**Product:** pneumatic hand rehabilitation glove kit for home use

**Who and why**
- Stroke patients with a weak right hand need to open and close it many times a day. Therapists visit too seldom for that.

**What it must do**
- Fit a size L hand, 185 mm long. Distances from joint to joint and on to the tip: index and ring 43, 27, 25 mm; middle 47, 28, 25; little 33, 22, 25; thumb 31, 28.
- Bend the finger joints through 80°, 100° and 70°, and the thumb's through 50° and 95°.
- Straighten a flaccid or slightly stiff hand, with at least 0.10 N·m at every joint.
- Hold 0.1 kg at each fingertip.
- Close a free hand within 5 s.
- Let the healthy left hand command the stroke, with no wire between the hands.
- Let a carer leave out any single digit.
- Let go of the grip by itself if power fails.

**Limits**
- Load on the weak hand: 250 g at most.
- Anything that stands on the table: within 125 × 125 × 65 mm, without plugs.
- Usable up to 0.8 m from whatever stands there.
- Supply: the standard 5 V, 2 A USB-A charger with a Europlug (EN 50075).

**Use**
- Two sessions of 20 minutes a day for two years, in a dry room.

**Business**
- 30,000 kits a year.
- Works cost: €25 a kit, charger included.
- We assemble and pack home-care aids. Contract suppliers nearby do sheet metal, turned parts, castings, rubber, all common plastics processes, electronics, sewing and print.

---

**What a fist asks of an actuator**

The hardest hold is the middle finger's: 1 N at 47 + 28 + 25 = 100 mm from the knuckle is 0.10 N·m. Opening needs the same at every joint.

An actuator on the back of the finger runs 19 to 23 mm above the joints, so it must lengthen as they bend. For the index finger that is 23 × 1.40 + 21 × 1.75 + 19 × 1.22 = 92 mm, from about 115 mm straight to 207 mm in a fist. Few air actuators stretch so far.

**Pump on the table, not on the wrist**

A pump on the cuff would save the hose. I estimate the glove at 172 g with its hose, which weighs 16 g. A small diaphragm pump adds 55 g, two valves 32 g and a bare circuit board 13 g: 172 − 16 + 55 + 32 + 13 = 256 g before any case. The limit is 250 g, so the pump goes into a table unit with a 0.87 m hose.

**Bellows that push and pull**

A flat welded bladder is cheap, but each stroke peels at its edge weld, and it can't pull. Round bellows do both. Mine are 18 mm over the folds and 11 mm at the roots, with a 0.55 mm wall. Their effective area is π × 6.98² = 153 mm², which gives 15.3 N at 100 kPa.

- Closing at the index knuckle, in a fist: the folds' spring takes 3.1 N, and (15.3 − 3.1) × 23 = 281 N·mm. The stretched cloth takes 63 of that and leaves 0.22 N·m.
- Opening, with the finger straight and −54 kPa: 8.3 N less 2 N of spring, times 23 mm, is 0.14 N·m. At the end joint, 19 mm deep, it is 0.12 N·m.

Elastic bands could open the hand instead of vacuum. They would take at least 0.10 N·m from the middle finger's closing 0.21 and leave hardly more than its load needs. Vacuum costs no closing torque.

**Stopping the bellows from buckling**

A long bellows squirms sideways under pressure. With four folds to a run, at an estimated 1.5 N/mm a fold, the limit is 2π × 0.375 / 16.4 = 0.14 N/mm². Eight folds without support would squirm at a quarter of that, well below working pressure. So a collar holds the bellows every 24.4 mm at rest, 27 in all.

Each collar snaps into a seat sewn to the cloth. Both are moulded in PA6, which bears the snap: the 1 mm legs bend 0.5 mm over 8.2 mm, or 1.1 % strain. A cross rib on the seat carries the collar's pull to the stitches. At the fingertip a cap and seat take the end thrust, 0.11 × 153 = 16.8 N at the relief pressure.

**Fourteen short bellows**

One bellows for a whole digit would need no splices. I give each joint its own, blown in soft PVC at the curl in which the empty glove rests. A faulty one is then scrapped alone, and all four fingers share their knuckle and end bellows. The price is nine solvent-welded splices, each 6.5 mm deep and under a collar.

Blowing wants a parison laid along the curved cavity, with more wall where folds form. The first neck is bonded into an ABS hood together with its polyurethane tube; one cement takes on all three plastics.

**Cloth**

Panels, cuff and straps are die-cut. The finger panels are stretch neoprene, 2 mm thick, and strain about 16 % in an index fist. Loops hold the phalanges, and pockets stretched over a form hold the tips. Seats and hoods are sewn through moulded eyes while the cloth is still flat and open.

**One air line, six cocks**

An electric shut-off for each digit would be convenient. But five such valves on the glove weigh 5 × 16 = 80 g, against 12 g for hand-turned cocks, and they bring wires to the hand. In the table unit they would need five hoses. Either way they work against the €25. Five bought stopcocks, turned by hand, do the job.

A two-way cock shut under pressure would keep its digit gripping, even without power. Mine are three-way ones: shut, they close off the feed and open the digit to the room through a 1.2 mm hole. I estimate that 0.15 L/s leaves there. A digit holds at most 0.05 × 8 / 5 = 0.08 L of pumped air, so it lets go in about 0.5 s.

The five are fed from a distributor in an ABS manifold on the cuff. Its front ports stand in line with the cocks, so three of those four tubes run nearly straight; the little finger's turns by 19°.

A sixth cock of the same kind, the main cock, stands in the supply right behind the manifold. Without it the healthy hand would have to turn five levers, or reach for the table unit, to let out pressure or vacuum. Turned across the hose, it closes off the pump, even while that runs, and opens the glove to the room: all five digits' air is out in 0.4 / 0.15 = 2.7 s. A trough on the manifold steadies it, so that one hand can turn it.

**Reversing and venting**

The bought pump gives 3 L/min, +120 and −60 kPa. One three-port valve sits on its outlet and one on its inlet. With both on, the pump fills the glove from the room; with both off, it empties it. Pump and valves take 1.1 A. A relief valve opens at 110 kPa.

Without power, pressure leaves through the inlet valve, the pump's flaps and the outlet valve.

**The table unit**

Pump and valves are 63 mm wide in a row and the board is 64 mm. Side by side with two 2.4 mm walls they need 132 mm, over the limit. So the board lies above the pump, in a twelve-sided ABS case 110 mm over the corners and 55 mm high. The clamp's arch ends 4.3 mm under the board.

Foam round the pump and under the valves is squeezed from 2 to 1.4 mm. The room is dry, so the floor has open vent slots.

The two sockets can't be confused. The air plug's 6 mm nose won't enter the 5.7 mm power socket, and a 3.6 mm spigot in the air socket stops the power plug.

Four two-core leads with keyed plugs join board and base. Their slack lets the top lift 40 mm. No wire enters the powered glove.

**Command from the healthy hand**

Bend sensors in the left glove could copy each finger, but all five digits share one air line. One switch in the palm, pressed by making a fist, is enough. It works a 433 MHz transmitter with its own rechargeable cell.

**Assembly and service**

1. Sew the seats, hoods and tip seats to the flat cloth, then close the loops and pockets.
2. Weld the bellows into five actuators, bond them into the hoods, and snap on collars and caps.
3. Fit tubes, cocks, distributor and manifold, then the main cock and the hose. The cover's two screws go in through holes in the cuff.
4. Lay the piped pump and valves into the base and clamp them. Plug in the leads and close the case with four screws.

Collars and caps unsnap, and the tubes pull off the cocks' barbs. A burst bellows is bonded in, so it costs its whole actuator, hood and branch tube.

**Check against the brief**

- Hand size and joint ranges: to be tested on a dummy hand. The folds' pitch runs from 2.1 mm straight to 5.9 mm in the little finger's fist; they touch at 1.6 mm.
- Opening 0.10 N·m: met by calculation, 0.12 at the weakest joints. A strongly spastic hand will not open.
- 0.1 kg at a fingertip: met by calculation, 0.21 N·m against 0.10 at the middle knuckle.
- Closing in 5 s: to be tested; I expect 4 s. Full pressure takes about 8 s.
- Wireless command: to be tested, range included; the boards are modelled without their radio parts.
- Leaving out a digit: met, by its cock.
- Letting go without power: met only with each cock's lever at one of its stops. Open digits vent through the pump, and a shut cock lets out its digit's 0.08 L in about 0.5 s. A lever left halfway, between 43° and 57°, holds its air. That fault remains: the cocks need a spring that throws the lever to a stop, and the model has none yet. Vacuum is held by the pump's flaps until it leaks away, the main cock is turned or the hose is unplugged.
- 250 g on the hand: 172 g estimated, to be weighed.
- Table size: met, 110 mm across and 55 mm high, against 125 and 65 mm.
- Reach of 0.8 m: met, with a 0.87 m hose.
- Charger: met, 1.1 A for pump and valves out of 2 A.
- Two years' use: to be tested, above all folds and splices. The pump runs for up to 2 × 20 min × 730 = 487 h, so its maker must be asked for its rated life.
- 30,000 kits a year: not shown. They take 420,000 bellows and 270,000 splices; cavities, cycle times and hand work have to be worked out.
- €25: not costed, and the price of the six three-way cocks is still to be asked. Hand cocks, one bought pump, blown and moulded plastics and die-cut cloth serve it.

Three more weak spots remain. The folds have little reserve against squirm: 0.14 N/mm² against 0.11 at the relief valve. Their stiffness is an estimate, to be measured on blown bellows before release; below 1.15 N/mm a fold, the runs between collars must get shorter. Strokes are timed, since there is no pressure sensor. There is no electric emergency stop: the power key opens the hand, and pulling the supply vents the open digits. In an emergency the healthy hand turns the main cock, which lets out pressure or vacuum even while the pump runs.

design.py (build123d, millimetres) builds the pieces and their assembly, and ends with product, the parts list, where each made piece names the folder of its shop programs. Its other words: bodies: what moves as one, the first standing still; joins: how the copies of a body hold; joints: a tree, each at 0 in the pose drawn; stops: copies that meet at the end of a range; followers: pushed along until they touch; cables: drawn only; order: each copy with the way it comes from, and how far; show: about six seconds of the product at work; beside: lies by the product; slings: cloth or cord fast to two bodies; bends: pressed aside as the other moves; in_place: wound, tied or threaded where it sits; limbs: a latch, tab or flap that bends as part of its piece; yearly: how many are made in a year; spec: the ratings, loads, sizes and flows of such a product; drives: what moves each axis; tools: tool points with their payload. Part 1 of 3:

FILE: design.py
"""Pneumatic hand rehabilitation glove, with its pump unit, mirror glove, charger, cables and ball."""

from functools import cache
from itertools import accumulate, pairwise
from math import atan2, copysign, cos, degrees, radians, sin, tan

from build123d import *


UP = (Align.CENTER, Align.CENTER, Align.MIN)
DRAFT = 1
FINE_DRAFT = 0.6  # ribs and bores
SMALL_SCREW = (2.2, 6.5, 4.2, 1.8)  # thread, length, head across, head high
CASE_SCREW = (2.9, 9.5, 5.5, 2.4)
SMALL_PILOT, SMALL_CLEAR, SMALL_BOSS = 1.75, 2.4, 4.8
CASE_PILOT, CASE_CLEAR, CASE_BOSS = 2.3, 3.2, 6.2

# ---------------------------------------------------------------- actuators
# The hand's frame: the back of the glove is z = 0, and the fingers point along +y.
HAND = Pos(-25, 1.5, 61.7) * Rot(20, 0, 0)
CLOTH = 2  # stretch neoprene: slack over a straight digit, and stretched by a fifth at most over a fist
LINING = 1.5  # pockets and loops
THREAD_D, SEAM_INSET = 0.6, 1.5  # rows of stitches, and how far they run from an edge
LIFT = 12  # bellows' axis over the panel that carries its seat
AXIS_Z = LIFT + CLOTH  # and over the back of the glove, on which a digit's first panel is lapped
CREST, ROOT, FOLD, FOLDS = 18, 11, 4.1, 4  # bellows: over the folds, at their roots, their pitch, and how many make a run
CREST_LAND, ROOT_LAND = 1.6, 0.5
SKIN = 0.55  # the folds' wall
COLLAR, NECK_D = 8, 12.6  # neck between two runs of folds
NECK = COLLAR / 2
BOND, SPLICE = 0.1, 6.5  # play and lap of a solvent bond
INLET_D, INLET_SEAT = 9.4, 6
HEAD_FROM, HEAD_TO = -0.6, 6.6  # the blind head that ends a digit's air, from the middle of its last neck
COLLAR_D, COLLAR_L, LEG_T = 15, 7, 1
CATCH, CATCH_Z, CATCH_PLAY = 0.5, -8.2, 0.1  # a collar's legs snap under its seat's ledges, at 1.1 % strain
FOOT_W, SHOULDER, SOLE_T = 18.4, 6, 1.1  # seat: across its posts, their height, and its sole
SADDLE_X, SADDLE_T = 4.3, 1.1  # two ribs on which a neck lies
EYE_D, EYE_PITCH = 1.6, 3.2  # a sole is sewn on through moulded eyes, like a button
BRACE_H = 3  # a cross rib on an anchor's sole, from saddle to saddle between the two stitches
SEWN_W, SEWN_L, SEWN_T = 7.8, 8.2, 2.4  # a tip seat's floor is so thick from its rear wall to past the second stitch
LAP = 5  # a panel runs on so far past its last collar, and is flatlocked edge to edge to the next
BED = 0.2  # soles sink so far into the cloth
HOOD_W, HOOD_L, HOOD_WALL, HOOD_TAB = 15, 21, 1.5, 6
HOOD_SLOT_W, HOOD_SLOT_DEPTH, HOOD_SLOT_L, HOOD_SLOT_Z = 1.6, 0.5, 17, -4  # a shallow slot along each side
CAP_D, CAP_L, CAP_BACK, CAP_WALL = 16, 11, -2.5, 1.2
CAP_CATCH, CAP_CATCH_L, CAP_CATCH_Y = 0.4, 4, 0  # a barb at the open end of each side
FINGER_W, THUMB_W, WEB_W, PANEL_R, TIP_R = 28, 31, 23, 4, 10  # cloth: over a finger, the thumb and a digit's root; its folds; its tip's corners
TIP_L, THUMB_TIP_L = 15, 19  # beyond the last neck
HEM, POCKET_BACK, LOOP_L = 3, 8, 8  # pockets and loops: seam allowance, reach behind the last neck, length
POCKET_D, THUMB_POCKET_D = 10.5, 13  # empty, with girths of 52 and 63
LOOPS = {"Wide loop": (FINGER_W, 15), "Finger loop": (FINGER_W, 12), "Little loop": (FINGER_W, 9), "Thumb loop": (THUMB_W, 15)}  # width and depth, for girths of 61, 55, 49 and 67

# Bellows: the curl at which each run lies, the depth of the wearer's joint under its axis, and its place in the digit's air way.
BELLOWS = {
    "Knuckle bellows": ((0, 38), 23, "inlet"),
    "Thumb knuckle bellows": ((0, 22, 26), 23, "inlet"),
    "Middle bellows": ((0, 30, 45), 21, "through"),
    "Long middle bellows": ((0, 20, 42), 21, "through"),
    "Short middle bellows": ((0, 45), 20, "through"),
    "End bellows": ((24, 32), 19, "blind"),
    "Thumb end bellows": ((30, 38), 19, "blind"),
}
# One cloth panel over each joint and the phalanx after it: the joint's bellows, its width at each collar, and its length beyond the last.
PANELS = {
    "Knuckle panel": ("Knuckle bellows", (WEB_W, WEB_W + 2, FINGER_W), LAP),
    "Thumb knuckle panel": ("Thumb knuckle bellows", (WEB_W, FINGER_W, THUMB_W), LAP),
    "Middle panel": ("Middle bellows", [FINGER_W] * 3, LAP),
    "Long middle panel": ("Long middle bellows", [FINGER_W] * 3, LAP),
    "Short middle panel": ("Short middle bellows", [FINGER_W] * 2, LAP),
    "Tip panel": ("End bellows", [FINGER_W] * 3, TIP_L),
    "Thumb tip panel": ("Thumb end bellows", [THUMB_W] * 3, THUMB_TIP_L),
}
THUMB_X, THUMB_Y, THUMB_Z, THUMB_SPLAY = -89, 22, -14, 32
THUMB_SLOPE = 60  # of the cloth under the thumb, which so closes under the palm, against the index finger
# Each digit: its first collar, and for each joint the name, the panel and the range from straight.
# The glove is size L, for a hand 185 long. From joint to joint and to the tip: index and ring 43, 27, 25; middle 47, 28, 25; little 33, 22, 25; thumb 31, 28
DIGITS = {
    "index": (Pos(-35.5, 57, AXIS_Z) * Rot(0, 0, 12), [("base", "Knuckle panel", 80), ("middle", "Middle panel", 100), ("end", "Tip panel", 70)]),
    "middle": (Pos(-11, 64, AXIS_Z) * Rot(0, 0, 6), [("base", "Knuckle panel", 80), ("middle", "Long middle panel", 100), ("end", "Tip panel", 70)]),
    "ring": (Pos(13, 57, AXIS_Z), [("base", "Knuckle panel", 80), ("middle", "Middle panel", 100), ("end", "Tip panel", 70)]),
    "little": (Pos(44.5, 51, AXIS_Z) * Rot(0, 0, -11), [("base", "Knuckle panel", 80), ("middle", "Short middle panel", 100), ("end", "Tip panel", 70)]),
    "thumb": (Pos(THUMB_X, THUMB_Y, THUMB_Z) * Rot(0, 0, THUMB_SPLAY) * Rot(0, -THUMB_SLOPE, 0), [("base", "Thumb knuckle panel", 50), ("end", "Thumb tip panel", 95)]),
}
# A loop holds each phalanx but the last: its size, the neck that it lies under, and where it starts from there. A long finger's first starts 24 past the knuckle, clear of the web
LONG_FINGER_LOOPS = [("Wide loop", 3, -5), ("Finger loop", 5, LAP - LOOP_L)]
DIGIT_LOOPS = {**dict.fromkeys(("index", "middle", "ring"), LONG_FINGER_LOOPS), "little": [("Finger loop", 3, -10), ("Little loop", 4, LAP - LOOP_L)], "thumb": [("Thumb loop", 3, LAP - LOOP_L)]}
FINGERS = list(DIGITS)[:4]

# ---------------------------------------------------------------- cuff and straps
CUFF_H, CUFF_R, FLAP_L = 47, 6, 62  # depth, corner radius, wrist band's flaps
CUFF_LEAD = 1.5  # the thumb's first collar stands so far ahead of the cuff's top
THUMB_INSET = (AXIS_Z - THUMB_Z * cos(radians(THUMB_SLOPE))) / sin(radians(THUMB_SLOPE)) + (CUFF_R + CLOTH) * tan(radians(THUMB_SLOPE / 2))
CUFF_LEFT = Pos(THUMB_X, THUMB_Y) * Rot(0, 0, THUMB_SPLAY) * Pos(THUMB_INSET, -CUFF_LEAD)  # where the top turns down, on the thumb's side
CUFF_FRONT = CUFF_LEFT.position.Y
CUFF_RIGHT = Pos(42, CUFF_FRONT) * Rot(0, 0, -9)
HOOK_T = 2
WIDE_PATCH, NARROW_PATCH = (18, 24, 28), (6, 18, 20)  # hook patches: width, length, and place along their straps
WIDE_STRAP_AT = Pos(-37, -19, HOOK_T) * Rot(0, 0, 24)
SLEEVE_AT = Pos(-63.5, 37, HOOK_T + CLOTH) * Rot(0, 0, 10)
NARROW_STRAP_AT = Pos(24.8, 0, HOOK_T) * Rot(0, 0, -5)
STRAP_DIVE = 40  # both straps drop through a web, and pass under the palm to the wrist band
LOOSE_HEADING = -112
LOOSE_STRAP_AT = Pos(-91, -8, 5) * Rot(0, 0, LOOSE_HEADING)

# ---------------------------------------------------------------- stopcocks, manifold, hoses
HOSE_D, HOSE_BORE = 6, 4
SPIGOT, SPIGOT_L, BARB, AIRWAY = 4.3, 7, 0.25, 2.2  # barbs for that hose
COCK_PITCH, COCK_LEAN, COCK_Y = 18.5, 16, -3.5
BARREL_D, BARREL_LOW, BARREL_TOP = 9, -6, 10
STEM_D, STEM_PLAY = 6, 0.02
LEVER_L, LEVER_W, HUB_D, LEVER_LOW, LEVER_TOP = 26, 5, 11.4, 10.2, 13.2
LUG_W, LUG_H, COCK_TURN = 2.4, 2.4, 90  # stop lugs
COCK_VENT = 1.2  # a hole in the barrel, through which a shut cock opens its digit to the room
COCK_REACH = BARREL_D / 2 + SPIGOT_L
COCKS = {name: Pos(5.6 + (k - 1.5) * COCK_PITCH, COCK_Y, AXIS_Z) * Rot(0, 0, splay) * Rot(0, COCK_LEAN, 0) for k, (name, splay) in enumerate(zip(FINGERS, (9, 2, 3, -13)))}
COCKS["thumb"] = Pos(-64, -42, -18) * Rot(0, 0, 8) * Rot(0, -45, 0)
MANIFOLD_AT = Pos(4.5, -44, 0) * Rot(0, 0, 6)
MANIFOLD_L, MANIFOLD_W, MANIFOLD_H, MANIFOLD_WALL = 76, 42, 20, 1.6
FRONT_PORTS = (-21, -5, 13.5, 28)  # index to little finger: each barb and its notch lie in line with their stopcock's barb
REAR_PORTS = (-24, 24)  # thumb, supply
COCKS["main"] = MANIFOLD_AT * Pos(REAR_PORTS[1], -MANIFOLD_W / 2 - LEVER_L / 2 - 2, LIFT)  # in the supply; its lever is clear of the manifold's cover
FRONT_NOTCH_W, REAR_NOTCH_D, NOTCH_DRAFT = HOSE_D + 1, HOSE_D + 0.4, 3
MANIFOLD_SCREWS = [(sum(pair) / 2, 11) for pair in (FRONT_PORTS[:2], FRONT_PORTS[2:])]  # each midway between two tubes
MANIFOLD_SEAT, DRIVER_D = LIFT - 2, 5  # the screws are reached through holes in the cuff
JAW_D, JAW_T = 5.6, 1.4  # ribs of base and cover that squeeze the supply tube on its barb
RAIL_Y, RAIL_L, RAIL_W, RAIL_LOW, RAIL_TOP, RAIL_WALL = -4, 64, 10, 7.5, 16, 1.4  # distributor
RAIL_CRADLE_X = 17  # its cradles and pads, clear of the tubes' ends
PLUG_AT = Pos(-149, 77, 5) * Rot(0, 0, -3)
PLUG_D, PLUG_GRIP, NOSE_D, NOSE_L = 10, 12, 6, 10  # the nose is too thick for the power socket
NOSE_BORE, GUARD_D = 4, 3.6  # it passes over a spigot in the air socket, which keeps the power plug out
PLUG_FLOOR, PLUG_FILLET = 3, 0.8  # the wide bore ends so far short of the barb, whose root is rounded
WAIST_D, WAIST_FROM, WAIST_TO = 5.6, 2.4, 5  # the socket's O-ring drops in here, and so holds the plug
HANK_AT = Pos(-137, -12, 7.8) * Rot(0, 0, 4)
HANK_R = 6.9
LABEL_AT = Pos(-58, -76, -14) * Rot(0, 0, 214) * Rot(12, 0, 0)
LABEL_L, LABEL_T = 12, 0.5

# ---------------------------------------------------------------- pump unit
UNIT = Pos(109, 81, 0)
APOTHEM, CORNER_R, UNIT_H, WALL = 53.6, 8, 55, 2.4  # twelve sides, 110 over the corners
FOOT_D, FOOT_H, FLOOR, SEAM, LIP = 10, 3, 5, 22, 2
RIM_H, RIM_STEP = 4, 0.5  # the rim round the face is set off from the wall
FACE_APOTHEM, FACE_T, FACE_Z, DECK_Z = 48.4, 2, 52.8, 50.8
BOARD_T, BOARD_TOP = 1.6, 44.8
BOARD_Z = BOARD_TOP - BOARD_T
BOARD_OUTLINE = [(-29, -33), (29, -33), (32, -30), (32, 31), (24, 39), (-24, 39), (-32, 31), (-32, -30)]
BOARD_SCREWS = [(side * x, y) for side in (-1, 1) for x, y in ((26, 29), (27, -28.5))]
DIGIT_Y, DIGIT_W, DIGIT_H, SEGMENT_W = 8.5, 18, 32, 2.2  # between the segments' middles
SEGMENTS = [(0, DIGIT_Y + k * DIGIT_H / 2, 0) for k in (1, 0, -1)] + [(i * DIGIT_W / 2, DIGIT_Y + k * DIGIT_H / 4, 90) for i in (-1, 1) for k in (1, -1)]
KEY_W, KEY_PITCH = 11, 17
KEYS = [((k - 1.5) * KEY_PITCH, -18 if k in (0, 3) else -22.5) for k in range(4)]  # mode, minus, plus, power
LAMPS = [(-14.5, 34), (0, 34), (14.5, 34), (20.5, -1)]  # three modes, radio link
SPRING_D, SPRING_WIRE, SPRING_FREE = 9, 0.5, 11  # touch electrodes
TOWERS = [(i * 36.5, k * 21) for i in (-1, 1) for k in (-1, 1)]
TOWER_TOP, TOWER_SEAT = 40, 38
FEET = [(i * 33, k * 32) for i in (-1, 1) for k in (-1, 1)]
PUMP_AT = Pos(0, 3, SEAM)  # the port head's front
PUMP_D, MOTOR_D, PORT_X, CUP_R, SWASH = 27, 24.4, 5.5, 6.5, 15
CUP_BORE, CUP_DEPTH, CUP_WALL, CUP_FLOOR = 9.4, 3.5, 0.5, 0.8  # each rubber cup at mid-stroke
HEAD_Y, FLANGE_Y, CARRIER_Y, CRANK_Y, MOTOR_Y = -7, -8, -14, -25, -50  # where each part of the pump ends
FOAM_T, FOAM_L, FOAM_Y, FOAM_R, CRADLE_R = 2, 18, -10, 13.2, 14.9
VALVE_X, VALVE_W, VALVE_L, VALVE_H, VALVE_PORT, VALVE_NOSE = 25, 13, 20, 15, 15, 19  # solenoid valves
PAD_W, PAD_L, PAD_SQUEEZED = 12, 14, 1.4  # foam pads under the valves and the motor
PADS = [(-VALVE_X, 0, SEAM - VALVE_H / 2), (VALVE_X, 0, SEAM - VALVE_H / 2), (0, -38, SEAM - MOTOR_D / 2)]  # their tops
CLAMP_X, CLAMP_Z, CLAMP_W, CLAMP_T = 37.5, SEAM + VALVE_H / 2, 14, 2
TUBE_D, TUBE_BORE, TUBE_R, NIPPLE, NIPPLE_L = 5, 2.5, 7, 3, 5  # silicone tube and its barbs
TEE_Y, TEE_HUB = VALVE_NOSE + NIPPLE_L + TUBE_R, 1.8
SOCKET_X, SOCKET_FLANGE, SOCKET_NECK, SOCKET_LIP, SOCKET_GROOVE, SOCKET_L = 7, 12, 10, 1.2, 2.8, 11.2  # in the far wall
SOCKET_Y = APOTHEM + 0.1 + SOCKET_LIP
GLAND_D, GLAND_L, KEEPER_L, KEEPER_FLANGE = 8, 3.9, 1.7, 1  # for O-ring 5.5 x 1.5
POWER_BORE = 5.7  # for a 5.5 x 2.1 barrel plug
HEADERS = {"J1": (-20, 22), "J2": (16, -30), "J3": (26, 8), "J4": (-26, 8)}  # JST XH: supply, pump, valve A, valve B
HEADER_H, HEADER_PITCH, LEAD_D = 7, 2.5, 1.3

# ---------------------------------------------------------------- mirror glove and accessories
MIRROR = Pos(112, -62, 0) * Rot(0, 0, -2)
MIRROR_TOP, MIRROR_H, BINDING_T = 83, 13, 1  # height
LEFT_EDGE = [(-55, MIRROR_TOP), (-55, -18), (-39, -MIRROR_TOP + 2)]
RIGHT_EDGE = [(56, -MIRROR_TOP + 2), (59, 28), (53, MIRROR_TOP)]
EDGE_R = 150
SLOTS, SLOT_W, SLOT_L = [-22.5 + 32.5 * k for k in range(3)], 9, 31
BACK_SLOT_W = 3
# The little finger's stall lies rolled to the side: its fourchette slopes under the ring finger, and so gives it a girth of 53
LITTLE_SLOPE, LITTLE_T, LITTLE_R = 26, 1, 1.8
LITTLE_SHIFT = (MIRROR_H - BINDING_T - 2 * CLOTH) / tan(radians(LITTLE_SLOPE))
STALL_AT = Pos(-9, 22, MIRROR_H) * Rot(0, 0, 165)  # the thumb stall, from its open tip
STALL_W, STALL_L, STALL_D, STALL_SEAM, STALL_RISE = 44, 66, 9.5, -7, 9
STALL_R, STALL_HEEL, QUIRK_FROM = 21, 3, 25  # its round end stands on a strip round the thumb hole
THUMB_HOLE = (-20, -20, 32)
POUCH_AT = Pos(56, 26, MIRROR_H) * Rot(0, 0, 90)  # from its mouth
POUCH_W, POUCH_L, POUCH_HEM = 42, 90, 3
POUCH_LIP = 4  # the pouch closes in at its mouth, and is stretched over the sensor to let it by
SENSOR_AT = Pos(12, 26, MIRROR_H)
SENSOR_L, SENSOR_W, SENSOR_H, SENSOR_R, SENSOR_WALL = 78, 30, 7, 7, 1.2  # it fills the pouch
CARD_X, CARD_L, CARD_W, CARD_CORNER, CARD_Z, CARD_T = 15.6, 44, 24, 3.5, 2.4, 1
SWITCH_W, BUTTON_X, BUTTON_H, BUTTON_GAP = 6.2, 3, 3.5, 0.2
BUTTON_TRAVEL = 0.6  # the switch makes at 0.4, and its rubber stem takes the rest
BOSS_L, BOSS_W, BOSS_H = 25, 16, 1.6  # raised on the lid's tongue, so that a finger of the fist finds it
TONGUE_L, TONGUE_W, TONGUE_SLOT = 36, 18, 1
BULKHEAD_T, TONGUE_DROP, LEAD_NOTCH = 1.2, 1.2, 5  # a wall between cell and board: the tongue's tip lands on it, and the cell's leads pass through it
HOOKS, HOOK_W, HOOK_WALL, HOOK_DROP, HOOK_BARB = (-24, 24), 6, 0.8, 4.7, 0.4  # the lid's snap hooks, on both long sides; they bend 0.3, at 1.6 % strain
CELL_X, CELL_SIZE = -21.8, (26.5, 15, 3)
CELL_PADS = [(1.8 - CARD_L / 2, side * 1.8) for side in (-1, 1)]  # plus, minus
CHARGER_AT = Pos(-160, -115, 0) * Rot(0, 0, 1)
CHARGER_W, CHARGER_H, PIN_PITCH = 39, 23, 19
BALL_AT, BALL_D, BALL_CORE, SPIKES = (-191, 88), 71, 57, 150
CORD_D, GRIP_H = 3, 7.5
USB_A_AT = [Pos(-209.5, -64, GRIP_H / 2) * Rot(0, 0, 187), Pos(-163, -69, GRIP_H / 2) * Rot(0, 0, 187)]
MICRO_AT = Pos(-228, -60, GRIP_H / 2) * Rot(0, 0, 180)
BARREL_AT = Pos(-197, -80, GRIP_H / 2) * Rot(0, 0, 174)
CORD_TIES = [Pos(-216, -19, 6.3), Pos(-188, -16, 6.3) * Rot(0, 0, 14)]
CORD_TIE_R = 5.5


# ================================================================ helpers
def xyz(frame, x=0, y=0, z=0):
    """A point of a frame."""
    return tuple((frame * Pos(x, y, z)).position)


def way(frame, x=0, y=0, z=0):
    """A direction of a frame."""
    return tuple(((frame * Pos(x, y, z)).position - frame.position).normalized())


def along(length, curl):
    """The frame at the end of a stretch along +y that curls toward -z."""
    if not curl:
        return Pos(0, length, 0)
    radius = length / radians(curl)
    return Pos(0, 0, -radius) * Rot(-curl, 0, 0) * Pos(0, 0, radius)


def turned(profile, axis="z"):
    """A profile of (radius, place) turned about z or y."""
    with BuildPart() as part:
        with BuildSketch(Plane.XZ if axis == "z" else Plane.XY):
            Polygon(*profile, align=None)
        revolve(axis=Axis.Z if axis == "z" else Axis.Y)
    return part.part


def rod(d, start, end, axis="z", draft=0):
    """A round post or pin, d across at its start, that narrows toward its end."""
    return turned([(0, start), (d / 2, start), (d / 2 - abs(end - start) * tan(radians(draft)), end), (0, end)], axis)


def raised(sketch, start, end, draft=FINE_DRAFT, axis="z"):
    """A sketch extruded from start to end along z or y, narrowing as it goes."""
    plane = Plane.XY.offset(start) if axis == "z" else Plane.XZ.offset(-start)
    ahead = Vector(0, 0, end - start) if axis == "z" else Vector(0, end - start, 0)
    with BuildPart() as part:
        for face in sketch.faces():
            face = plane * face
            extrude(face if face.normal_at().dot(ahead) > 0 else -face, abs(end - start), taper=draft)
    return part.part


def oblong(width, length, corner=0, at=(0, 0)):
    with BuildSketch() as sketch:
        with Locations(at):
            RectangleRounded(width, length, corner) if corner else Rectangle(width, length)
    return sketch.sketch


def barb(d, start, end):
    """A hose barb along y, from its root to its tip."""
    crest = start + 0.6 * (end - start)
    rise = start + 0.5 * (end - start)
    return turned([(0, start), (d / 2, start), (d / 2, rise), (d / 2 + BARB, crest), (d / 2 - 0.1, end), (0, end)], "y")


def blank(outline):
    """A flat blank from its corners (x, y) or (x, y, radius)."""
    with BuildSketch() as sketch:
        Polygon(*[corner[:2] for corner in outline], align=None)
        for x, y, radius in (corner for corner in outline if len(corner) == 3):
            fillet(sketch.vertices().sort_by_distance((x, y, 0))[0], radius)
    return sketch.sketch


def allowance(angle, radius, thickness):
    return radians(abs(angle)) * (radius + thickness / 2)


def both_sides(half):
    """An outline that is symmetric about y, from its right half."""
    return half + [(-x, *rest) for x, *rest in half[::-1]]


def sewn(outline, folds, thickness):
    """A cloth blank as it lies. Each fold is (frame, angle, inner radius): it starts on the frame's x axis and takes what lies ahead, down if negative."""
    panels, solids = [(blank(outline).face(), Location())], []
    for frame, angle, radius in folds:
        wide = allowance(angle, radius, thickness)
        middle, ahead = xyz(frame, 0, wide / 2), xyz(frame, 0, wide + 0.1)
        face, place = panels.pop(next(k for k, (face, _) in enumerate(panels) if face.is_inside(middle)))
        strip = frame * Pos(0, wide / 2) * Face.make_rect(1000, wide)
        zone = next(f for f in (face & strip).faces() if f.is_inside(middle))
        corners = [Plane(frame).to_local_coords(Vector(v)) for v in zone.vertices()]
        near, far = ([c.X for c in corners if abs(c.Y - y) < 1e-3] for y in (0, wide))
        pivot = thickness + radius if angle > 0 else -radius
        turn = lambda share: place * frame * Pos(0, 0, pivot) * Rot(angle * share, 0, 0) * Pos(0, 0, -pivot)

        def section(share):
            left, right = (pick(near) + share * (pick(far) - pick(near)) for pick in (min, max))
            return turn(share) * Wire.make_polygon([(left, 0, 0), (right, 0, 0), (right, 0, thickness), (left, 0, thickness)])

        if abs(min(near) - min(far)) + abs(max(near) - max(far)) < 1e-3:
            solids.append(Solid.revolve(Face(section(0)), abs(angle), Axis(xyz(place * frame, 0, 0, pivot), way(place * frame, angle))))
        else:
            solids.append(Solid.make_loft([section(k / 8) for k in range(9)]))
        panels += [(f, turn(1) * Pos(0, -wide) * frame.inverse() if f.is_inside(ahead) else place) for f in (face - zone).faces()]
    with BuildPart() as part:
        add([place * Solid.extrude(face, (0, 0, thickness)) for face, place in panels] + solids)
    return part.part


def pad(width, length, depth, corner, edge, behind, inset=0):
    """The form over which a pocket is stretched: closed at y = length, and running on behind y = 0."""
    with BuildPart() as part:
        extrude(oblong(width - 2 * inset, length + behind - 2 * inset, corner - inset, (0, (length - behind) / 2)), depth - inset)
        fillet(part.edges().group_by(Axis.Z)[-1], edge - inset)
    return part.part


def flared_pad(form):
    """The pad of a hemmed pocket on its plate, with a radius at its foot."""
    with BuildPart() as part:
        add(pad(*form, LINING))
        foot = part.faces().sort_by(Axis.Z)[0].edges()
        extrude(oblong(2 * form[0], form[0] + form[1] + form[5], at=(0, (form[1] - form[5]) / 2)), -5)
        fillet([edge for edge in part.edges() if any((edge.center() - rim.center()).length < 1e-3 for rim in foot)], LINING + 0.1)
    return part.part


def brim(form, hem, inset=0):
    """The outline of a hem that follows its pocket."""
    width, length, _, corner, _, behind = form
    return oblong(width + 2 * (hem - inset), length + behind + 2 * (hem - inset), corner + hem - inset, (0, (length - behind) / 2))


def pocket(form, hem=0, square=False):
    """Cloth stretched over a pad, open at y = 0, with a flat hem."""
    width, length = form[:2]
    with BuildPart() as part:
        if square:
            Box(width + 2 * hem, 2 * (length + hem), LINING, align=UP)
        elif hem:
            extrude(brim(form, hem), LINING)
            fillet(part.edges().group_by(Axis.Z)[-1], LINING - 0.3)
        add(pad(*form))
        add(flared_pad(form) if hem else pad(*form, LINING), mode=Mode.SUBTRACT)
        split(bisect_by=Plane.XZ, keep=Keep.BOTTOM)
    return part.part


def hose(runs, d=HOSE_D, bore=HOSE_BORE):
    """A hose through straight runs (frame, length along its y) and the points between them."""
    edges, through, heading = [], [], None
    for run in runs:
        if len(run) == 3:
            through.append(Vector(run))
            continue
        frame, length = run
        start, end, ahead = frame.position, Vector(xyz(frame, 0, length)), Vector(way(frame, 0, 1))
        if through:
            edges.append(Edge.make_spline(through + [start], [heading, ahead], scale=False))
        edges.append(Edge.make_line(start, end))
        through, heading = [end], ahead
    with BuildPart() as part:
        with BuildSketch(Plane(runs[0][0].position, z_dir=way(runs[0][0], 0, 1))):
            Circle(d / 2)
            Circle(bore / 2, mode=Mode.SUBTRACT)
        sweep(path=Wire(edges))
    return part.part


def make_screw(size):
    d, length, head, high = size
    with BuildPart() as screw:
        add(turned([(0, -length), (0.1 * d, -length), (d / 2, 0.8 * d - length), (d / 2, 0), (head / 2, 0), (head / 2, 0.58 * high), (head / 3, high), (0, high)]))
        with Locations(*[Pos(0, 0, high / 2) * Rot(0, 0, turn) for turn in (0, 90)]):
            Box(head / 2, d / 5, high, align=UP, mode=Mode.SUBTRACT)
    return screw.part


# ================================================================ actuators
def necks(curls):
    """The frames of the necks on both sides of each run of folds."""
    frames = [Location()]
    for curl in curls:
        frames.append(frames[-1] * Pos(0, NECK) * along(FOLDS * FOLD, curl) * Pos(0, NECK))
    return frames


def pivot(kind):
    """How far the wearer's joint lies ahead of a bellows' first neck, and behind its last."""
    curls, depth, _ = BELLOWS[kind]
    _, y, z = xyz(necks(curls)[-1], z=-depth)
    behind = (-depth - z) / sin(radians(sum(curls)))
    return y - behind * cos(radians(sum(curls))), behind


def own_necks(kind):
    """A bellows' necks in its own frame, where its chord lies along y."""
    frames = necks(BELLOWS[kind][0])
    _, y, z = xyz(frames[-1])
    return [Rot(-degrees(atan2(z, y)), 0, 0) * frame for frame in frames]


def bellows_rings(kind, beyond=0):
    """The corners of a bellows' section: place, diameter and wall; its open ends may run on.
    It starts with a spigot, which the mould sizes, and ends blind or in a socket, which the blow pin sizes."""
    curls, _, role = BELLOWS[kind]
    frames, socket_wall = own_necks(kind), (NECK_D - ROOT - BOND) / 2
    spigot, start = (INLET_D, -INLET_SEAT) if role == "inlet" else (ROOT, NECK - SPLICE)
    step = NECK - 0.6  # where a neck has its full diameter

    def ring(place, y, d):
        return place * Pos(0, y), d, socket_wall if d == NECK_D else SKIN

    rings = [ring(frames[0], start - beyond, spigot)]
    for frame, following, curl in zip(frames, frames[1:], curls):
        root, last = frame * Pos(0, NECK), following is frames[-1]
        if rings[1:]:
            rings += [ring(frame, step, NECK_D), ring(root, -ROOT_LAND / 2, ROOT)]
        for k in range(FOLDS):
            crest, ahead = root * along(FOLD / 2, curl / FOLDS / 2), root * along(FOLD, curl / FOLDS)
            waist = last and role == "blind" and k == FOLDS - 1
            rings += [ring(root, ROOT_LAND / 2, ROOT if rings[1:] else spigot), ring(crest, -CREST_LAND / 2, CREST), ring(crest, CREST_LAND / 2, CREST), ring(ahead, -ROOT_LAND / 2, INLET_D if waist else ROOT)]
            root = ahead
        neck = [(HEAD_FROM - 0.6, INLET_D), (HEAD_FROM, NECK_D), (HEAD_TO - 1.5, NECK_D), (HEAD_TO, INLET_D)] if waist else [(ROOT_LAND / 2 - NECK, ROOT), (-step, NECK_D)]
        rings += [ring(following, *corner) for corner in neck]
    return rings + [ring(frames[-1], NECK + beyond, NECK_D)] * (role != "blind")


def inner_rings(kind):
    """The corners of the room in a bellows: on the outside of the curl and on its inside, each lies where the two faces' walls meet."""
    rings, sides = bellows_rings(kind, beyond=1), []
    for side in (1, -1):
        corners = [Vector(xyz(place, z=side * d / 2)) for place, d, _ in rings]
        inward = [(b - a).normalized().cross(Vector(side, 0, 0)) for a, b in pairwise(corners)]
        end = Vector(way(rings[-1][0], y=-1)) if BELLOWS[kind][2] == "blind" else inward[-1]
        sides.append([corner + (a + b) * wall / (1 + a.dot(b)) for corner, (a, b), (*_, wall) in zip(corners, pairwise([inward[0], *inward, end]), rings)])
    return [(Plane((top + low) / 2, (1, 0, 0), top - low).location, (top - low).length) for top, low in zip(*sides)]


def skin(rings):
    """A solid ruled from ring to ring."""
    edges = [Edge.make_circle(d / 2, Plane(place * Plane.XZ.location)) for place, d, *_ in rings]
    return Solid(Shell([Face(Wire(edges[0])), *map(Face.make_surface_from_curves, edges, edges[1:]), Face(Wire(edges[-1]))]))


@cache
def make_bellows(kind):
    with BuildPart() as part:
        add(skin(bellows_rings(kind)))
        add(skin(inner_rings(kind)), mode=Mode.SUBTRACT)
    return part.part


def arch(width, low):
    """A round-topped section about the bellows' axis."""
    with BuildSketch() as sketch:
        with BuildLine():
            Polyline((-width / 2, 0), (-width / 2, low), (width / 2, low), (width / 2, 0))
            CenterArc((0, 0), width / 2, 0, 180)
        make_face()
    return sketch.sketch


def sole(width, thickness, low):
    """The section of a flange that lies on the cloth."""
    return oblong(width, thickness, at=(0, low + thickness / 2))


SOLE_Z, HOOD_Z = -LIFT - BED, -AXIS_Z - BED  # undersides
CAP_Y = CAP_BACK + CAP_L / 2
SEAT_FLOOR, SEAT_TOP = SOLE_Z + SOLE_T, SOLE_Z + SHOULDER
# Each stitch passes through a pair of eyes: where the pairs lie.
ANCHOR_EYES = [(0, side * EYE_PITCH / 2) for side in (-1, 1)]
TIP_SEAT_EYES = [(0, CAP_Y + side * (CAP_L / 2 - 1.6)) for side in (-1, 0, 1)]
HOOD_EYES = [(side * FOOT_W / 4, y) for side in (-1, 1) for y in (HOOD_TAB - 2, 2 - HOOD_TAB - HOOD_L)]


def eyes(pairs, low, thickness):
    return [Pos(x + side * EYE_PITCH / 2, y) * rod(EYE_D, low, low + thickness) for x, y in pairs for side in (-1, 1)]


@cache
def make_anchor():
    """The seat of a collar, sewn to the flat cloth through the eyes in its middle. The neck lies on its saddle, between two posts with ledges, whose pull a brace carries to the stitches."""
    ledge, under = COLLAR_D / 2 + CATCH_PLAY, CATCH_Z + CATCH_PLAY / 2
    with BuildSketch() as section:
        add([oblong(SADDLE_T, -SOLE_Z, at=(side * SADDLE_X, SOLE_Z / 2)) for side in (-1, 1)])
        Circle(NECK_D / 2, mode=Mode.SUBTRACT)
        with BuildSketch():
            pocket_x = ledge + CATCH + CATCH_PLAY
            Polygon((pocket_x, SOLE_Z), (FOOT_W / 2, SOLE_Z), (FOOT_W / 2, SEAT_TOP), (ledge + 0.6, SEAT_TOP), (ledge, SEAT_TOP - 1), (ledge, under), (pocket_x, under), align=None)
            mirror(about=Plane.YZ)
        add(sole(FOOT_W, SOLE_T, SOLE_Z))
    with BuildPart() as anchor:
        for side in (-1, 1):
            add(raised(section.sketch, 0, side * COLLAR_L / 2, axis="y"))
            add(raised(sole(2 * SADDLE_X, SOLE_T + BRACE_H, SOLE_Z), 0, side * SADDLE_T / 2, axis="y"))
        add(eyes(ANCHOR_EYES, SOLE_Z, SOLE_T), mode=Mode.SUBTRACT)
    return anchor.part


@cache
def make_collar():
    """It snaps into its seat over a neck; pinching its legs lets it go."""
    outer, tip = COLLAR_D / 2, CATCH_Z - 2.4
    barb_x = outer + CATCH_PLAY + CATCH
    with BuildSketch() as section:
        Circle(outer)
        Circle(NECK_D / 2, mode=Mode.SUBTRACT)
        add(oblong(COLLAR_D, outer, at=(0, -outer / 2)), mode=Mode.SUBTRACT)
        with BuildSketch():
            Polygon((outer, 0), (outer - LEG_T, 0), (outer - LEG_T, tip), (outer - 0.2, tip), (barb_x, CATCH_Z - 0.3), (barb_x, CATCH_Z), (outer, CATCH_Z), align=None)
            mirror(about=Plane.YZ)
    with BuildPart() as collar:
        for side in (-1, 1):
            add(raised(section.sketch, 0, side * COLLAR_L / 2, axis="y"))
    return collar.part


TUBE_STOP = -INLET_SEAT - 1.2  # the floor of the hood's tube socket


def hood_room():
    """Open at the rear, it runs on under the neck's socket."""
    with BuildPart() as room:
        add(raised(arch(HOOD_W - 2 * HOOD_WALL, HOOD_Z + HOOD_WALL), -HOOD_L, -HOOD_WALL, axis="y"))
        add(raised(oblong(HOOD_W, INLET_D + 2 * HOOD_WALL, 6), 0, TUBE_STOP, axis="y"), mode=Mode.SUBTRACT)
    return room.part


def bond_socket(d, mouth, floor):
    """The room of a socket along y, with a lead-in, for a neck or tube of this diameter."""
    radius, lead = (d + BOND) / 2, 0.4 if floor > mouth else -0.4
    return turned([(0, mouth), (radius + 0.4, mouth), (radius + 0.04, mouth + lead), (radius - 0.04, floor), (0, floor)], "y")


@cache
def make_inlet_hood():
    """Its front is y = 0, and it is sewn on through the eyes of a tab at each end. The first neck and the branch tube are solvent-bonded in its sockets, each down to a shoulder."""
    with BuildPart() as hood:
        add(raised(arch(HOOD_W, HOOD_Z), -HOOD_L, 0, axis="y"))
        for end in (HOOD_TAB, -HOOD_L - HOOD_TAB):
            add(raised(sole(FOOT_W, HOOD_WALL, HOOD_Z), -HOOD_L, end, axis="y"))
        add(hood_room(), mode=Mode.SUBTRACT)
        for side in (-1, 1):
            add(raised(oblong(2 * HOOD_SLOT_DEPTH, HOOD_SLOT_W, at=(side * HOOD_W / 2, HOOD_SLOT_Z)), -HOOD_SLOT_L, 0, -FINE_DRAFT, "y"), mode=Mode.SUBTRACT)
        add(rod(HOSE_D + 2.6, TUBE_STOP, TUBE_STOP - SPLICE, "y", FINE_DRAFT))
        for room in (bond_socket(INLET_D, 0, -INLET_SEAT), bond_socket(HOSE_D, TUBE_STOP - SPLICE, TUBE_STOP), rod(HOSE_BORE, -INLET_SEAT, TUBE_STOP, "y")):
            add(room, mode=Mode.SUBTRACT)
        add(eyes(HOOD_EYES, HOOD_Z, HOOD_WALL), mode=Mode.SUBTRACT)
    return hood.part


def tip_seat_room():
    return raised(oblong(CAP_D + CATCH_PLAY, CAP_L + CATCH_PLAY, at=(0, CAP_Y)), SEAT_FLOOR, SEAT_TOP, -FINE_DRAFT)


def tip_seat_window(side):
    """The cap's barb stands in it; a small screwdriver pushes it back from outside."""
    return raised(oblong(2, CAP_CATCH_L + 0.4, at=(side * (FOOT_W / 2 - 1), CAP_CATCH_Y)), CATCH_Z - 2, CATCH_Z + CATCH_PLAY / 2, 0)


@cache
def make_tip_seat():
    """A shallow tray for the tip cap, sewn to the flat cloth through the eyes in its floor, which is thick under the two rear stitches. The bellows' head lies on its saddle."""
    with BuildPart() as seat:
        add(raised(oblong(FOOT_W, CAP_L + FOOT_W - CAP_D, 1.5, (0, CAP_Y)), SEAT_TOP, SOLE_Z))
        add(tip_seat_room(), mode=Mode.SUBTRACT)
        for side in (-1, 1):
            add(tip_seat_window(side), mode=Mode.SUBTRACT)
            add(raised(oblong(SADDLE_T, HEAD_TO - HEAD_FROM - 2, at=(side * SADDLE_X, (HEAD_FROM + HEAD_TO) / 2)), SEAT_FLOOR, -NECK_D / 4))
        add(raised(oblong(SEWN_W, SEWN_L, at=(0, CAP_BACK - 0.5 + SEWN_L / 2)), SEAT_FLOOR, SOLE_Z + SEWN_T))
        add([rod(NECK_D, HEAD_FROM, HEAD_TO, "y"), *eyes(TIP_SEAT_EYES, SOLE_Z, SEWN_T)], mode=Mode.SUBTRACT)
    return seat.part


def vault(width, start, end, low):
    """A round-topped block about the bellows' axis, whose sides and ends lean in from its foot."""
    with BuildPart() as block:
        add(raised(oblong(width, end - start, at=(0, (start + end) / 2)), low, width / 2))
        add(raised(arch(width, low), start, end, 0, "y"), mode=Mode.INTERSECT)
    return block.part


def cap_room():
    """The room of the bellows' head, and the fork in the rear wall that straddles its waist."""
    with BuildPart() as room:
        add(vault(CAP_D - 2 * CAP_WALL, CAP_BACK + CAP_WALL, CAP_BACK + CAP_L - CAP_WALL, SEAT_FLOOR))
        add(vault(INLET_D + 0.3, CAP_BACK - 1, CAP_Y, SEAT_FLOOR))
    return room.part


@cache
def make_tip_cap():
    wall, barb_x = CAP_D / 2 - 0.3, CAP_D / 2 + CATCH_PLAY + CAP_CATCH
    with BuildPart() as cap:
        add(vault(CAP_D, CAP_BACK, CAP_BACK + CAP_L, SEAT_FLOOR))
        fillet(cap.faces().sort_by(Axis.Y)[-1].edges().sort_by(Axis.Z)[1:], 1)
        with BuildSketch(Plane.XZ.offset(-CAP_CATCH_Y)):
            Polygon((wall, CATCH_Z), (wall, CATCH_Z - 2.6), (barb_x, CATCH_Z - 0.3), (barb_x, CATCH_Z), align=None)
            mirror(about=Plane.YZ)
        extrude(amount=CAP_CATCH_L / 2, both=True)
        add(cap_room(), mode=Mode.SUBTRACT)
    return cap.part


@cache
def digit_necks(digit):
    """The frames of all of a digit's necks, from the hood's front to the tip cap."""
    first, stages = DIGITS[digit]
    return [HAND * first * Pos(0, -COLLAR - FOLDS * FOLD) * frame for frame in necks([curl for _, panel, _ in stages for curl in BELLOWS[PANELS[panel][0]][0]])]


def splices(digit):
    """The numbers of the necks at which a digit's bellows start, and of its last."""
    return [0, *accumulate(len(BELLOWS[PANELS[panel][0]][0]) for _, panel, _ in DIGITS[digit][1])]


# ================================================================ cloth: each pattern is (outline, folds, thickness)
def panel_pattern(name):
    """Flat under each seat, with a fold under each curled run. Its origin lies under the collar at its root."""
    kind, widths, beyond = PANELS[name]
    curls, _, role = BELLOWS[kind]
    edge, folds, at = [(widths[0] / 2, -COLLAR_L / 2 if role == "inlet" else LAP)], [], 0
    for k, curl in enumerate([*filter(None, curls), 0][:len(widths) - 1]):
        start = at
        _, y, z = xyz(necks([curl])[1], z=-LIFT)
        if curl:
            after = (-LIFT - z) / sin(radians(curl))
            tangent = (PANEL_R + CLOTH) * tan(radians(curl / 2))
            at += y - after * cos(radians(curl)) - tangent
            folds.append((Pos(0, at), -curl, PANEL_R))
            y = allowance(curl, PANEL_R, CLOTH) + after - tangent
        at += y
        if widths[k + 1] != widths[k]:
            edge += [(widths[k] / 2, start + 2), (widths[k + 1] / 2, at - (2 if curl else 10))]
    return both_sides([*edge, (widths[-1] / 2, at + beyond, *[TIP_R] * (beyond > LAP))]), folds, CLOTH


LEFT_DEPTH = CUFF_H - CLOTH - HOOK_T  # the left flap closes inside the right one


def cuff_pattern():
    outline, folds = [], []
    for frame, side, slope, lead, length, band, depth in ((CUFF_LEFT, -1, THUMB_SLOPE, CUFF_LEAD + LAP, 100, 50, LEFT_DEPTH), (CUFF_RIGHT, 1, 90, 0, 88, 48, CUFF_H)):
        turn = allowance(slope, CUFF_R, CLOTH)
        wall = turn + (depth - 2 * (CUFF_R + CLOTH)) / sin(radians(slope))
        flap = wall + allowance(180 - slope, CUFF_R, CLOTH) + FLAP_L
        front = [(turn, 0), (turn + 3, lead), (wall - 0.5, lead)] if lead else [(wall - 0.5, 0)]
        corners = [(0, 0), *front, (wall - 0.5, band - length), (flap, band - length, 14), (flap, -length, 14), (0, -length)]
        outline += [(*xyz(frame, side * u, v)[:2], *radius) for u, v, *radius in corners][::-side]
        folds += [(frame * Pos(side * u, band / 2 - length) * Rot(0, 0, -side * 90), -angle, CUFF_R) for u, angle in ((0, slope), (wall, 180 - slope))]
    return outline, folds, CLOTH


def back_pattern():
    roots = [xyz(DIGITS[finger][0], side * WEB_W / 2, COLLAR_L / 2)[:2] for finger in FINGERS[::-1] for side in (1, -1)]
    return [xyz(CUFF_LEFT)[:2], (50, CUFF_FRONT), *roots, (-72, 60, 6)], [], CLOTH


def round_the_palm(frame, top, flap):
    """The two folds of a strap that runs along the back of the hand, dives through a web and ends on a flap, and where each fold ends."""
    radius, dive = CLOTH + 1, radians(STRAP_DIVE)
    under = top + allowance(180 - STRAP_DIVE, radius, CLOTH)
    level = under + (frame.position.Z + flap - CLOTH - 2 * radius - CLOTH) / sin(dive)
    return [(Pos(0, top), STRAP_DIVE - 180, radius), (Pos(0, level), -STRAP_DIVE, radius)], under, level + allowance(STRAP_DIVE, radius, CLOTH)


def sleeve_pattern():
    top, aside, tail = 60, 36, 90  # under the palm it slants toward the middle of the wrist, and laps the band by 30
    folds, under, level = round_the_palm(SLEEVE_AT, top, LEFT_DEPTH)
    folds[1] = (Pos(aside / 2, 0) * folds[1][0], *folds[1][1:])
    sides = [(0, 0, 16), (0, top - 14, 15), (0, top, 12), (0, under, 12), (aside / 2, level - 5, 9), (aside / 2, level + 1, 9), (aside, level + tail, 9)]
    return [(x + half, y) for x, y, half in sides] + [(x - half, y) for x, y, half in sides[::-1]], folds, CLOTH


def narrow_strap_pattern():
    top, tail = 109, 82
    folds, under, level = round_the_palm(NARROW_STRAP_AT, top, CUFF_H)
    return both_sides([(4.8, 0, 4), (5, 28), (6.5, 62), (10.5, top), (10.5, under), (4, under + 12), (4, level + tail)]), folds, CLOTH


def loose_strap_pattern():
    """Sewn to the cuff's side, it lies across the thumb's tube with its end tucked under."""
    skew, slope, outer = THUMB_SPLAY - 90 - LOOSE_HEADING, radians(THUMB_SLOPE), CUFF_R + CLOTH
    turns_at = (outer + 2 * CLOTH - (LOOSE_STRAP_AT.position.Z - CLOTH + outer) * cos(slope)) / sin(slope)
    reach = (-Plane(CUFF_LEFT).to_local_coords(LOOSE_STRAP_AT.position).X - turns_at) / cos(radians(skew))
    folds = [(Pos(0, reach) * Rot(0, 0, skew), THUMB_SLOPE - 180, CLOTH), (Rot(0, 0, 180), -180, CLOTH)]
    return both_sides([(9.5, -38, 8), (9.5, reach + 44)]), folds, CLOTH


def label_pattern():
    radius = HOSE_D / 2
    return both_sides([(LABEL_L / 2, -16), (LABEL_L / 2, allowance(290, radius, LABEL_T) + 1)]), [(Location(), -290, radius)], LABEL_T


def mirror_panel_pattern(slot, shift=0):
    web = MIRROR_TOP - SLOT_L + (SLOT_W - slot) / 2
    top = [(x + side * slot / 2, y, *radius) for x in (SLOTS[2] - shift, *SLOTS[1::-1]) for side, y, *radius in ((1, MIRROR_TOP), (1, web, slot / 2 - 0.1), (-1, web, slot / 2 - 0.1), (-1, MIRROR_TOP))]
    return [LEFT_EDGE[0], (*LEFT_EDGE[1], EDGE_R), LEFT_EDGE[2], RIGHT_EDGE[0], (*RIGHT_EDGE[1], EDGE_R), RIGHT_EDGE[2], *top], [], CLOTH


def gusset_pattern(edge, thickness):
    first, second = Vector(edge[1]) - Vector(edge[0]), Vector(edge[2]) - Vector(edge[1])
    angle = first.get_angle(second)
    cut = EDGE_R * tan(radians(angle / 2))
    length = first.length + second.length - 2 * cut + allowance(angle, EDGE_R, thickness)
    return both_sides([(MIRROR_H / 2, 0), (MIRROR_H / 2, length)]), [(Pos(0, first.length - cut), -angle, EDGE_R)], thickness

def on_edge(start, toward):
    """The frame of a strip that stands on its edge, and turns to its left."""
    ahead = (Vector(toward) - Vector(start)).normalized()
    return MIRROR * Plane((*start, MIRROR_H / 2), x_dir=(0, 0, -1), z_dir=(ahead.Y, -ahead.X, 0)).location


def hairpin_pattern(width, leg, radius, thickness):
    return both_sides([(width / 2, 0), (width / 2, 2 * leg + allowance(180, radius, thickness))]), [(Pos(0, leg), -180, radius)], thickness


def little_fourchette_pattern():
    """A hairpin whose legs lie on a slope between palm and back, so that one is set off against the other."""
    slope, leg = radians(LITTLE_SLOPE), SLOT_L - SLOT_W / 2
    width, skew = LITTLE_SHIFT / cos(slope), -(2 * LITTLE_R + LITTLE_T) / tan(slope)
    turn = allowance(180, LITTLE_R, LITTLE_T)
    edge = [(0, 0), (0, leg), (skew, leg + turn), (skew, 2 * leg + turn)]
    return [(x + width / 2, y) for x, y in edge] + [(x - width / 2, y) for x, y in edge[::-1]], [(Pos(skew / 2, leg), -180, LITTLE_R)], LITTLE_T


def quirk_pattern():
    radius, leg = STALL_R - LINING, STALL_L - STALL_R - QUIRK_FROM
    turn = allowance(90, radius, LINING)
    rising = [(0, leg + STALL_R), (leg, STALL_R), (leg + turn, 0)]  # along the strip, and from the round end
    length = 2 * (leg + turn) + STALL_W - 2 * STALL_R
    top = [(-STALL_HEEL - away * tan(radians(STALL_RISE)), s) for s, away in rising]
    return [(0, 0), (0, length), *[(x, length - s) for x, s in top], *top[::-1]], [(Pos(-1, s), -90, radius) for s in (leg, length - leg - turn)], LINING


def patch_pattern(width, length, corner, thickness):
    return both_sides([(width / 2, -length / 2, corner), (width / 2, length / 2, corner)]), [], thickness


BINDING_L, BINDING_LEG = RIGHT_EDGE[0][0] - LEFT_EDGE[2][0] - 2, 6
PATTERNS = {
    **{name: panel_pattern(name) for name in PANELS},
    "Cuff": cuff_pattern(),
    "Glove back": back_pattern(),
    "Wide strap": (both_sides([(14.5, 0, 13), (14.5, 72)]), [], CLOTH),
    "Web sleeve": sleeve_pattern(),
    "Narrow strap": narrow_strap_pattern(),
    "Loose strap": loose_strap_pattern(),
    "Wide hook patch": patch_pattern(*WIDE_PATCH[:2], 1, HOOK_T),
    "Narrow hook patch": patch_pattern(*NARROW_PATCH[:2], 1, HOOK_T),
    "Tube label": label_pattern(),
    "Mirror back": mirror_panel_pattern(BACK_SLOT_W, LITTLE_SHIFT),
    "Mirror palm": mirror_panel_pattern(SLOT_W),
    "Thumb side gusset": gusset_pattern(LEFT_EDGE, 2 * CLOTH),
    "Outer gusset": gusset_pattern(RIGHT_EDGE, CLOTH),
    "Fourchette": hairpin_pattern(MIRROR_H - BINDING_T - CLOTH, SLOT_L - SLOT_W / 2, SLOT_W / 2 - CLOTH, CLOTH),
    "Little fourchette": little_fourchette_pattern(),
    "Cuff binding": hairpin_pattern(BINDING_L, BINDING_LEG, CLOTH / 2, BINDING_T),
    "Stall quirk": quirk_pattern(),
    "Stall lining": patch_pattern(STALL_W - 2 * LINING, 26, 1, LINING),
    "Pouch label": ([(0, -33), *both_sides([(4.8, -27), (4.8, 27)])[:2], (0, 33), *both_sides([(4.8, -27), (4.8, 27)])[2:]], [], LABEL_T),
    "Foam pad": patch_pattern(PAD_W, PAD_L, 1, FOAM_T),
    "Foam sleeve": (both_sides([(FOAM_L / 2, -0.5), (FOAM_L / 2, allowance(350, FOAM_R, FOAM_T) + 0.5)]), [(Location(), -350, FOAM_R)], FOAM_T),
}
HOLES = {"Cuff": [(*xyz(MANIFOLD_AT, x, y)[:2], DRIVER_D) for x, y in MANIFOLD_SCREWS], "Mirror palm": [THUMB_HOLE]}
# Pads: width, length, depth, corner, edge, and how far each runs on behind its mouth.
TIP_POCKET, THUMB_POCKET = ((width - 2 * HEM, POCKET_BACK + tip - HEM, depth, TIP_R - HEM, TIP_R - HEM - 1, width)
                            for width, tip, depth in ((FINGER_W, TIP_L, POCKET_D), (THUMB_W, THUMB_TIP_L, THUMB_POCKET_D)))
LOOP_PADS = {name: (width - 2 * HEM, width + LOOP_L, depth, TIP_R - HEM, TIP_R - HEM - 1, width) for name, (width, depth) in LOOPS.items()}
STALL = (STALL_W, STALL_L, STALL_D, STALL_R, 8, STALL_W)
POUCH = (POUCH_W - 2 * POUCH_HEM, POUCH_L - POUCH_HEM, SENSOR_H + SENSOR_WALL + BOSS_H + LINING, 9, 8.5, POUCH_LIP)  # it is stretched over the sensor's edges


@cache
def make_cloth(name):
    with BuildPart() as cloth:
        add(sewn(*PATTERNS[name]))
        for x, y, d in HOLES.get(name, ()):
            add(Pos(x, y) * rod(d, 0, CLOTH), mode=Mode.SUBTRACT)
    return cloth.part


@cache
def make_tip_pocket():
    return pocket(TIP_POCKET, HEM)


def make_thumb_pocket():
    return pocket(THUMB_POCKET, HEM)


@cache
def make_loop(name):
    with BuildPart() as part:
        add(pocket(LOOP_PADS[name], HEM))
        split(bisect_by=Plane.XZ.offset(-LOOP_L), keep=Keep.TOP)
    return part.part


def stall_half(keep):
    with BuildPart() as half:
        add(pocket(STALL))
        split(bisect_by=Plane.YZ.offset(STALL_SEAM), keep=keep)
    return half.part


def make_stall_back():
    return stall_half(Keep.TOP)


def make_stall_face():
    return stall_half(Keep.BOTTOM)


def make_sensor_pouch():
    return pocket(POUCH, POUCH_HEM, square=True)


# ================================================================ stopcocks, manifold, hoses
def lug_ways():
    """The notches in the barrel's rim in which the two lugs turn from open to shut."""
    with BuildPart() as notches:
        with BuildSketch(Plane.XY.offset(BARREL_TOP - LUG_H)):
            for turn in (0, 180):
                Polygon((LUG_W / 2, 0), (LUG_W / 2, BARREL_D), (-BARREL_D, BARREL_D), (-BARREL_D, -LUG_W / 2), (0, -LUG_W / 2), align=None, rotation=turn)
        extrude(amount=LUG_H)
    return notches.part


@cache
def make_cock_body():
    with BuildPart() as body:
        for end in (BARREL_LOW, BARREL_TOP):
            add(rod(BARREL_D, 0, end, draft=FINE_DRAFT))
        for side in (-1, 1):
            add(rod(SPIGOT, 0, side * BARREL_D / 2, "y"))
            add(barb(SPIGOT, side * BARREL_D / 2, side * COCK_REACH))
        add(rod(STEM_D, BARREL_LOW, BARREL_TOP), mode=Mode.SUBTRACT)
        add(lug_ways(), mode=Mode.SUBTRACT)
        add(rod(AIRWAY, -COCK_REACH, COCK_REACH, "y"), mode=Mode.SUBTRACT)
        add(Rot(0, 0, 90) * rod(COCK_VENT, 0, BARREL_D, "y"), mode=Mode.SUBTRACT)
    return body.part


@cache
def make_cock_plug():
    """Its stem turns in the barrel, and its head keeps it there."""
    head = BARREL_LOW - 0.2
    with BuildSketch() as lever:
        Polygon(*both_sides([(LEVER_W / 2 - 0.4, -LEVER_L / 2), (LEVER_W / 2 + 0.3, 0), (LEVER_W / 2 - 0.4, LEVER_L / 2)]), align=None)
        fillet([v for v in lever.vertices() if abs(v.Y) > 1], 1.5)
    with BuildPart() as plug:
        add(raised(lever.sketch, LEVER_LOW, LEVER_TOP, DRAFT))
        add(rod(HUB_D, LEVER_LOW, LEVER_TOP, draft=DRAFT))
        fillet([edge for edge in plug.edges().group_by(Axis.Z, tol_digits=1)[1] if HUB_D / 3 < abs(edge.center().Y) < HUB_D / 2], 2)
        fillet(plug.edges().group_by(Axis.Z)[-1], 0.6)
        add(rod(STEM_D - STEM_PLAY, LEVER_LOW, head))
        add(rod(STEM_D + 1, head, head - 1.4, draft=20))
        add(raised(oblong(LUG_W, BARREL_D), LEVER_LOW, BARREL_TOP - LUG_H + 0.3, 0))
        add(rod(HUB_D - 4.4, LEVER_TOP, LEVER_TOP - 1.4, draft=50), mode=Mode.SUBTRACT)
        add(rod(AIRWAY, -BARREL_D, BARREL_D, "y"), mode=Mode.SUBTRACT)
        add(Rot(0, 0, -90) * rod(AIRWAY, 0, BARREL_D, "y"), mode=Mode.SUBTRACT)  # when shut, it leads from the digit to the vent
    return plug.part


def manifold_outline(inset=0):
    half, deep = MANIFOLD_L / 2, MANIFOLD_W / 2
    with BuildSketch() as sketch:
        with BuildLine():
            Line((5 - half, -deep), (half - 5, -deep))
            for side in (-1, 1):
                ThreePointArc((side * (half - 5), -deep), (side * half, -2), (side * (half - 4), deep - 5))
            ThreePointArc((4 - half, deep - 5), (0, deep), (half - 4, deep - 5))
        make_face()
        fillet(sketch.vertices(), 5)
        if inset:
            offset(amount=-inset)
    return sketch.sketch


def front_notch():
    """Half round in the base, and a higher arch in the cover, under which the tube rises to its stopcock."""
    half, high = FRONT_NOTCH_W / 2, AXIS_Z - LIFT + HOSE_D / 2
    with BuildSketch() as notch:
        add(blank(both_sides([(half, 0), (half - high * tan(radians(NOTCH_DRAFT)), high, HOSE_D / 2)])))
        with BuildLine():
            ThreePointArc((-half, 0), (0, -half), (half, 0))
            Line((half, 0), (-half, 0))
        make_face()
    return notch.sketch


def tube_notches():
    inside = MANIFOLD_W / 2 - 9
    front, rear = raised(front_notch(), inside, MANIFOLD_W, 0, "y"), rod(REAR_NOTCH_D, -inside, -MANIFOLD_W, "y")
    return [Pos(x, 0, LIFT) * notch for notch, ports in ((front, FRONT_PORTS), (rear, REAR_PORTS)) for x in ports]


def hose_jaw(root):
    """Half of the clamp on the supply barb, rising from the floor or the roof."""
    with BuildPart() as jaw:
        add(raised(oblong(HOSE_D + 5, JAW_T, at=(REAR_PORTS[1], RAIL_Y - RAIL_W / 2 - 2)), root, LIFT))
        add(Pos(REAR_PORTS[1], 0, LIFT) * rod(JAW_D, RAIL_Y, -MANIFOLD_W / 2, "y"), mode=Mode.SUBTRACT)
    return jaw.part


def manifold_room(end):
    return raised(manifold_outline(MANIFOLD_WALL), LIFT, end, DRAFT)


def make_manifold_base():
    with BuildPart() as base:
        add(raised(manifold_outline(), LIFT, 0, DRAFT))
        fillet(base.edges().group_by(Axis.Z)[0], 1)
        add(manifold_room(MANIFOLD_WALL), mode=Mode.SUBTRACT)
        for side in (-1, 1):  # cradles and end stops of the distributor
            add(raised(oblong(1.4, RAIL_W + 4, at=(side * RAIL_CRADLE_X, RAIL_Y)), MANIFOLD_WALL, RAIL_LOW + 2.5))
            add(raised(oblong(1.4, 6, at=(side * (RAIL_L / 2 + 0.9), RAIL_Y)), MANIFOLD_WALL, RAIL_LOW + 2.5))
        add(raised(oblong(40, RAIL_W + 0.1, at=(0, RAIL_Y)), RAIL_LOW, LIFT, -DRAFT), mode=Mode.SUBTRACT)
        with Locations(*MANIFOLD_SCREWS):
            add(rod(7.8, MANIFOLD_WALL, LIFT + 1.5, draft=FINE_DRAFT))
            add(rod(SMALL_BOSS + 0.3, LIFT + 1.5, LIFT, draft=5), mode=Mode.SUBTRACT)  # locates the cover's boss
            add(rod(DRIVER_D, 0, MANIFOLD_SEAT, draft=FINE_DRAFT), mode=Mode.SUBTRACT)
            add(rod(SMALL_CLEAR, 0, LIFT), mode=Mode.SUBTRACT)
        # a trough that steadies the main cock's barb
        add(raised(oblong(REAR_NOTCH_D + 2 * MANIFOLD_WALL, 11, at=(REAR_PORTS[1], -MANIFOLD_W / 2 - 4.5)), LIFT, LIFT - REAR_NOTCH_D / 2 - MANIFOLD_WALL, DRAFT))
        add(tube_notches(), mode=Mode.SUBTRACT)
        add(hose_jaw(MANIFOLD_WALL))
    return base.part


def make_manifold_cover():
    roof = MANIFOLD_H - 2
    with BuildPart() as cover:
        add(raised(manifold_outline(), LIFT, MANIFOLD_H, DRAFT))
        fillet(cover.edges().group_by(Axis.Z)[-1], 1.2)
        add(raised(manifold_outline(2.2), MANIFOLD_H, MANIFOLD_H - 0.4, 0), mode=Mode.SUBTRACT)
        add(manifold_room(roof), mode=Mode.SUBTRACT)
        for side in (-1, 1):  # pads that hold the distributor down
            add(raised(oblong(1.2, RAIL_W, at=(side * RAIL_CRADLE_X, RAIL_Y)), roof, RAIL_TOP + RAIL_WALL, 0))
        with Locations(*MANIFOLD_SCREWS):
            add(rod(SMALL_BOSS, roof, LIFT, draft=FINE_DRAFT))
            add(rod(SMALL_PILOT, LIFT, roof), mode=Mode.SUBTRACT)
        add(tube_notches(), mode=Mode.SUBTRACT)
        add(hose_jaw(roof))
    return cover.part


def rail_room():
    return raised(oblong(RAIL_L - 2 * RAIL_WALL, RAIL_W - 2 * RAIL_WALL, 1), RAIL_TOP, RAIL_LOW + RAIL_WALL)


RAIL_PORTS = [(x, side) for side, ports in ((1, FRONT_PORTS), (-1, REAR_PORTS)) for x in ports]


def make_distributor():
    with BuildPart() as rail:
        for end in (RAIL_LOW, RAIL_TOP):
            add(raised(oblong(RAIL_L, RAIL_W, 2), LIFT, end))
        for x, side in RAIL_PORTS:
            add(Pos(x, 0, LIFT) * barb(SPIGOT, side * (RAIL_W / 2 - 0.5), side * (RAIL_W / 2 + SPIGOT_L)))
            add(Pos(x, 0, LIFT) * rod(AIRWAY, 0, side * (RAIL_W / 2 + SPIGOT_L), "y"), mode=Mode.SUBTRACT)
        add(rail_room(), mode=Mode.SUBTRACT)
    return rail.part
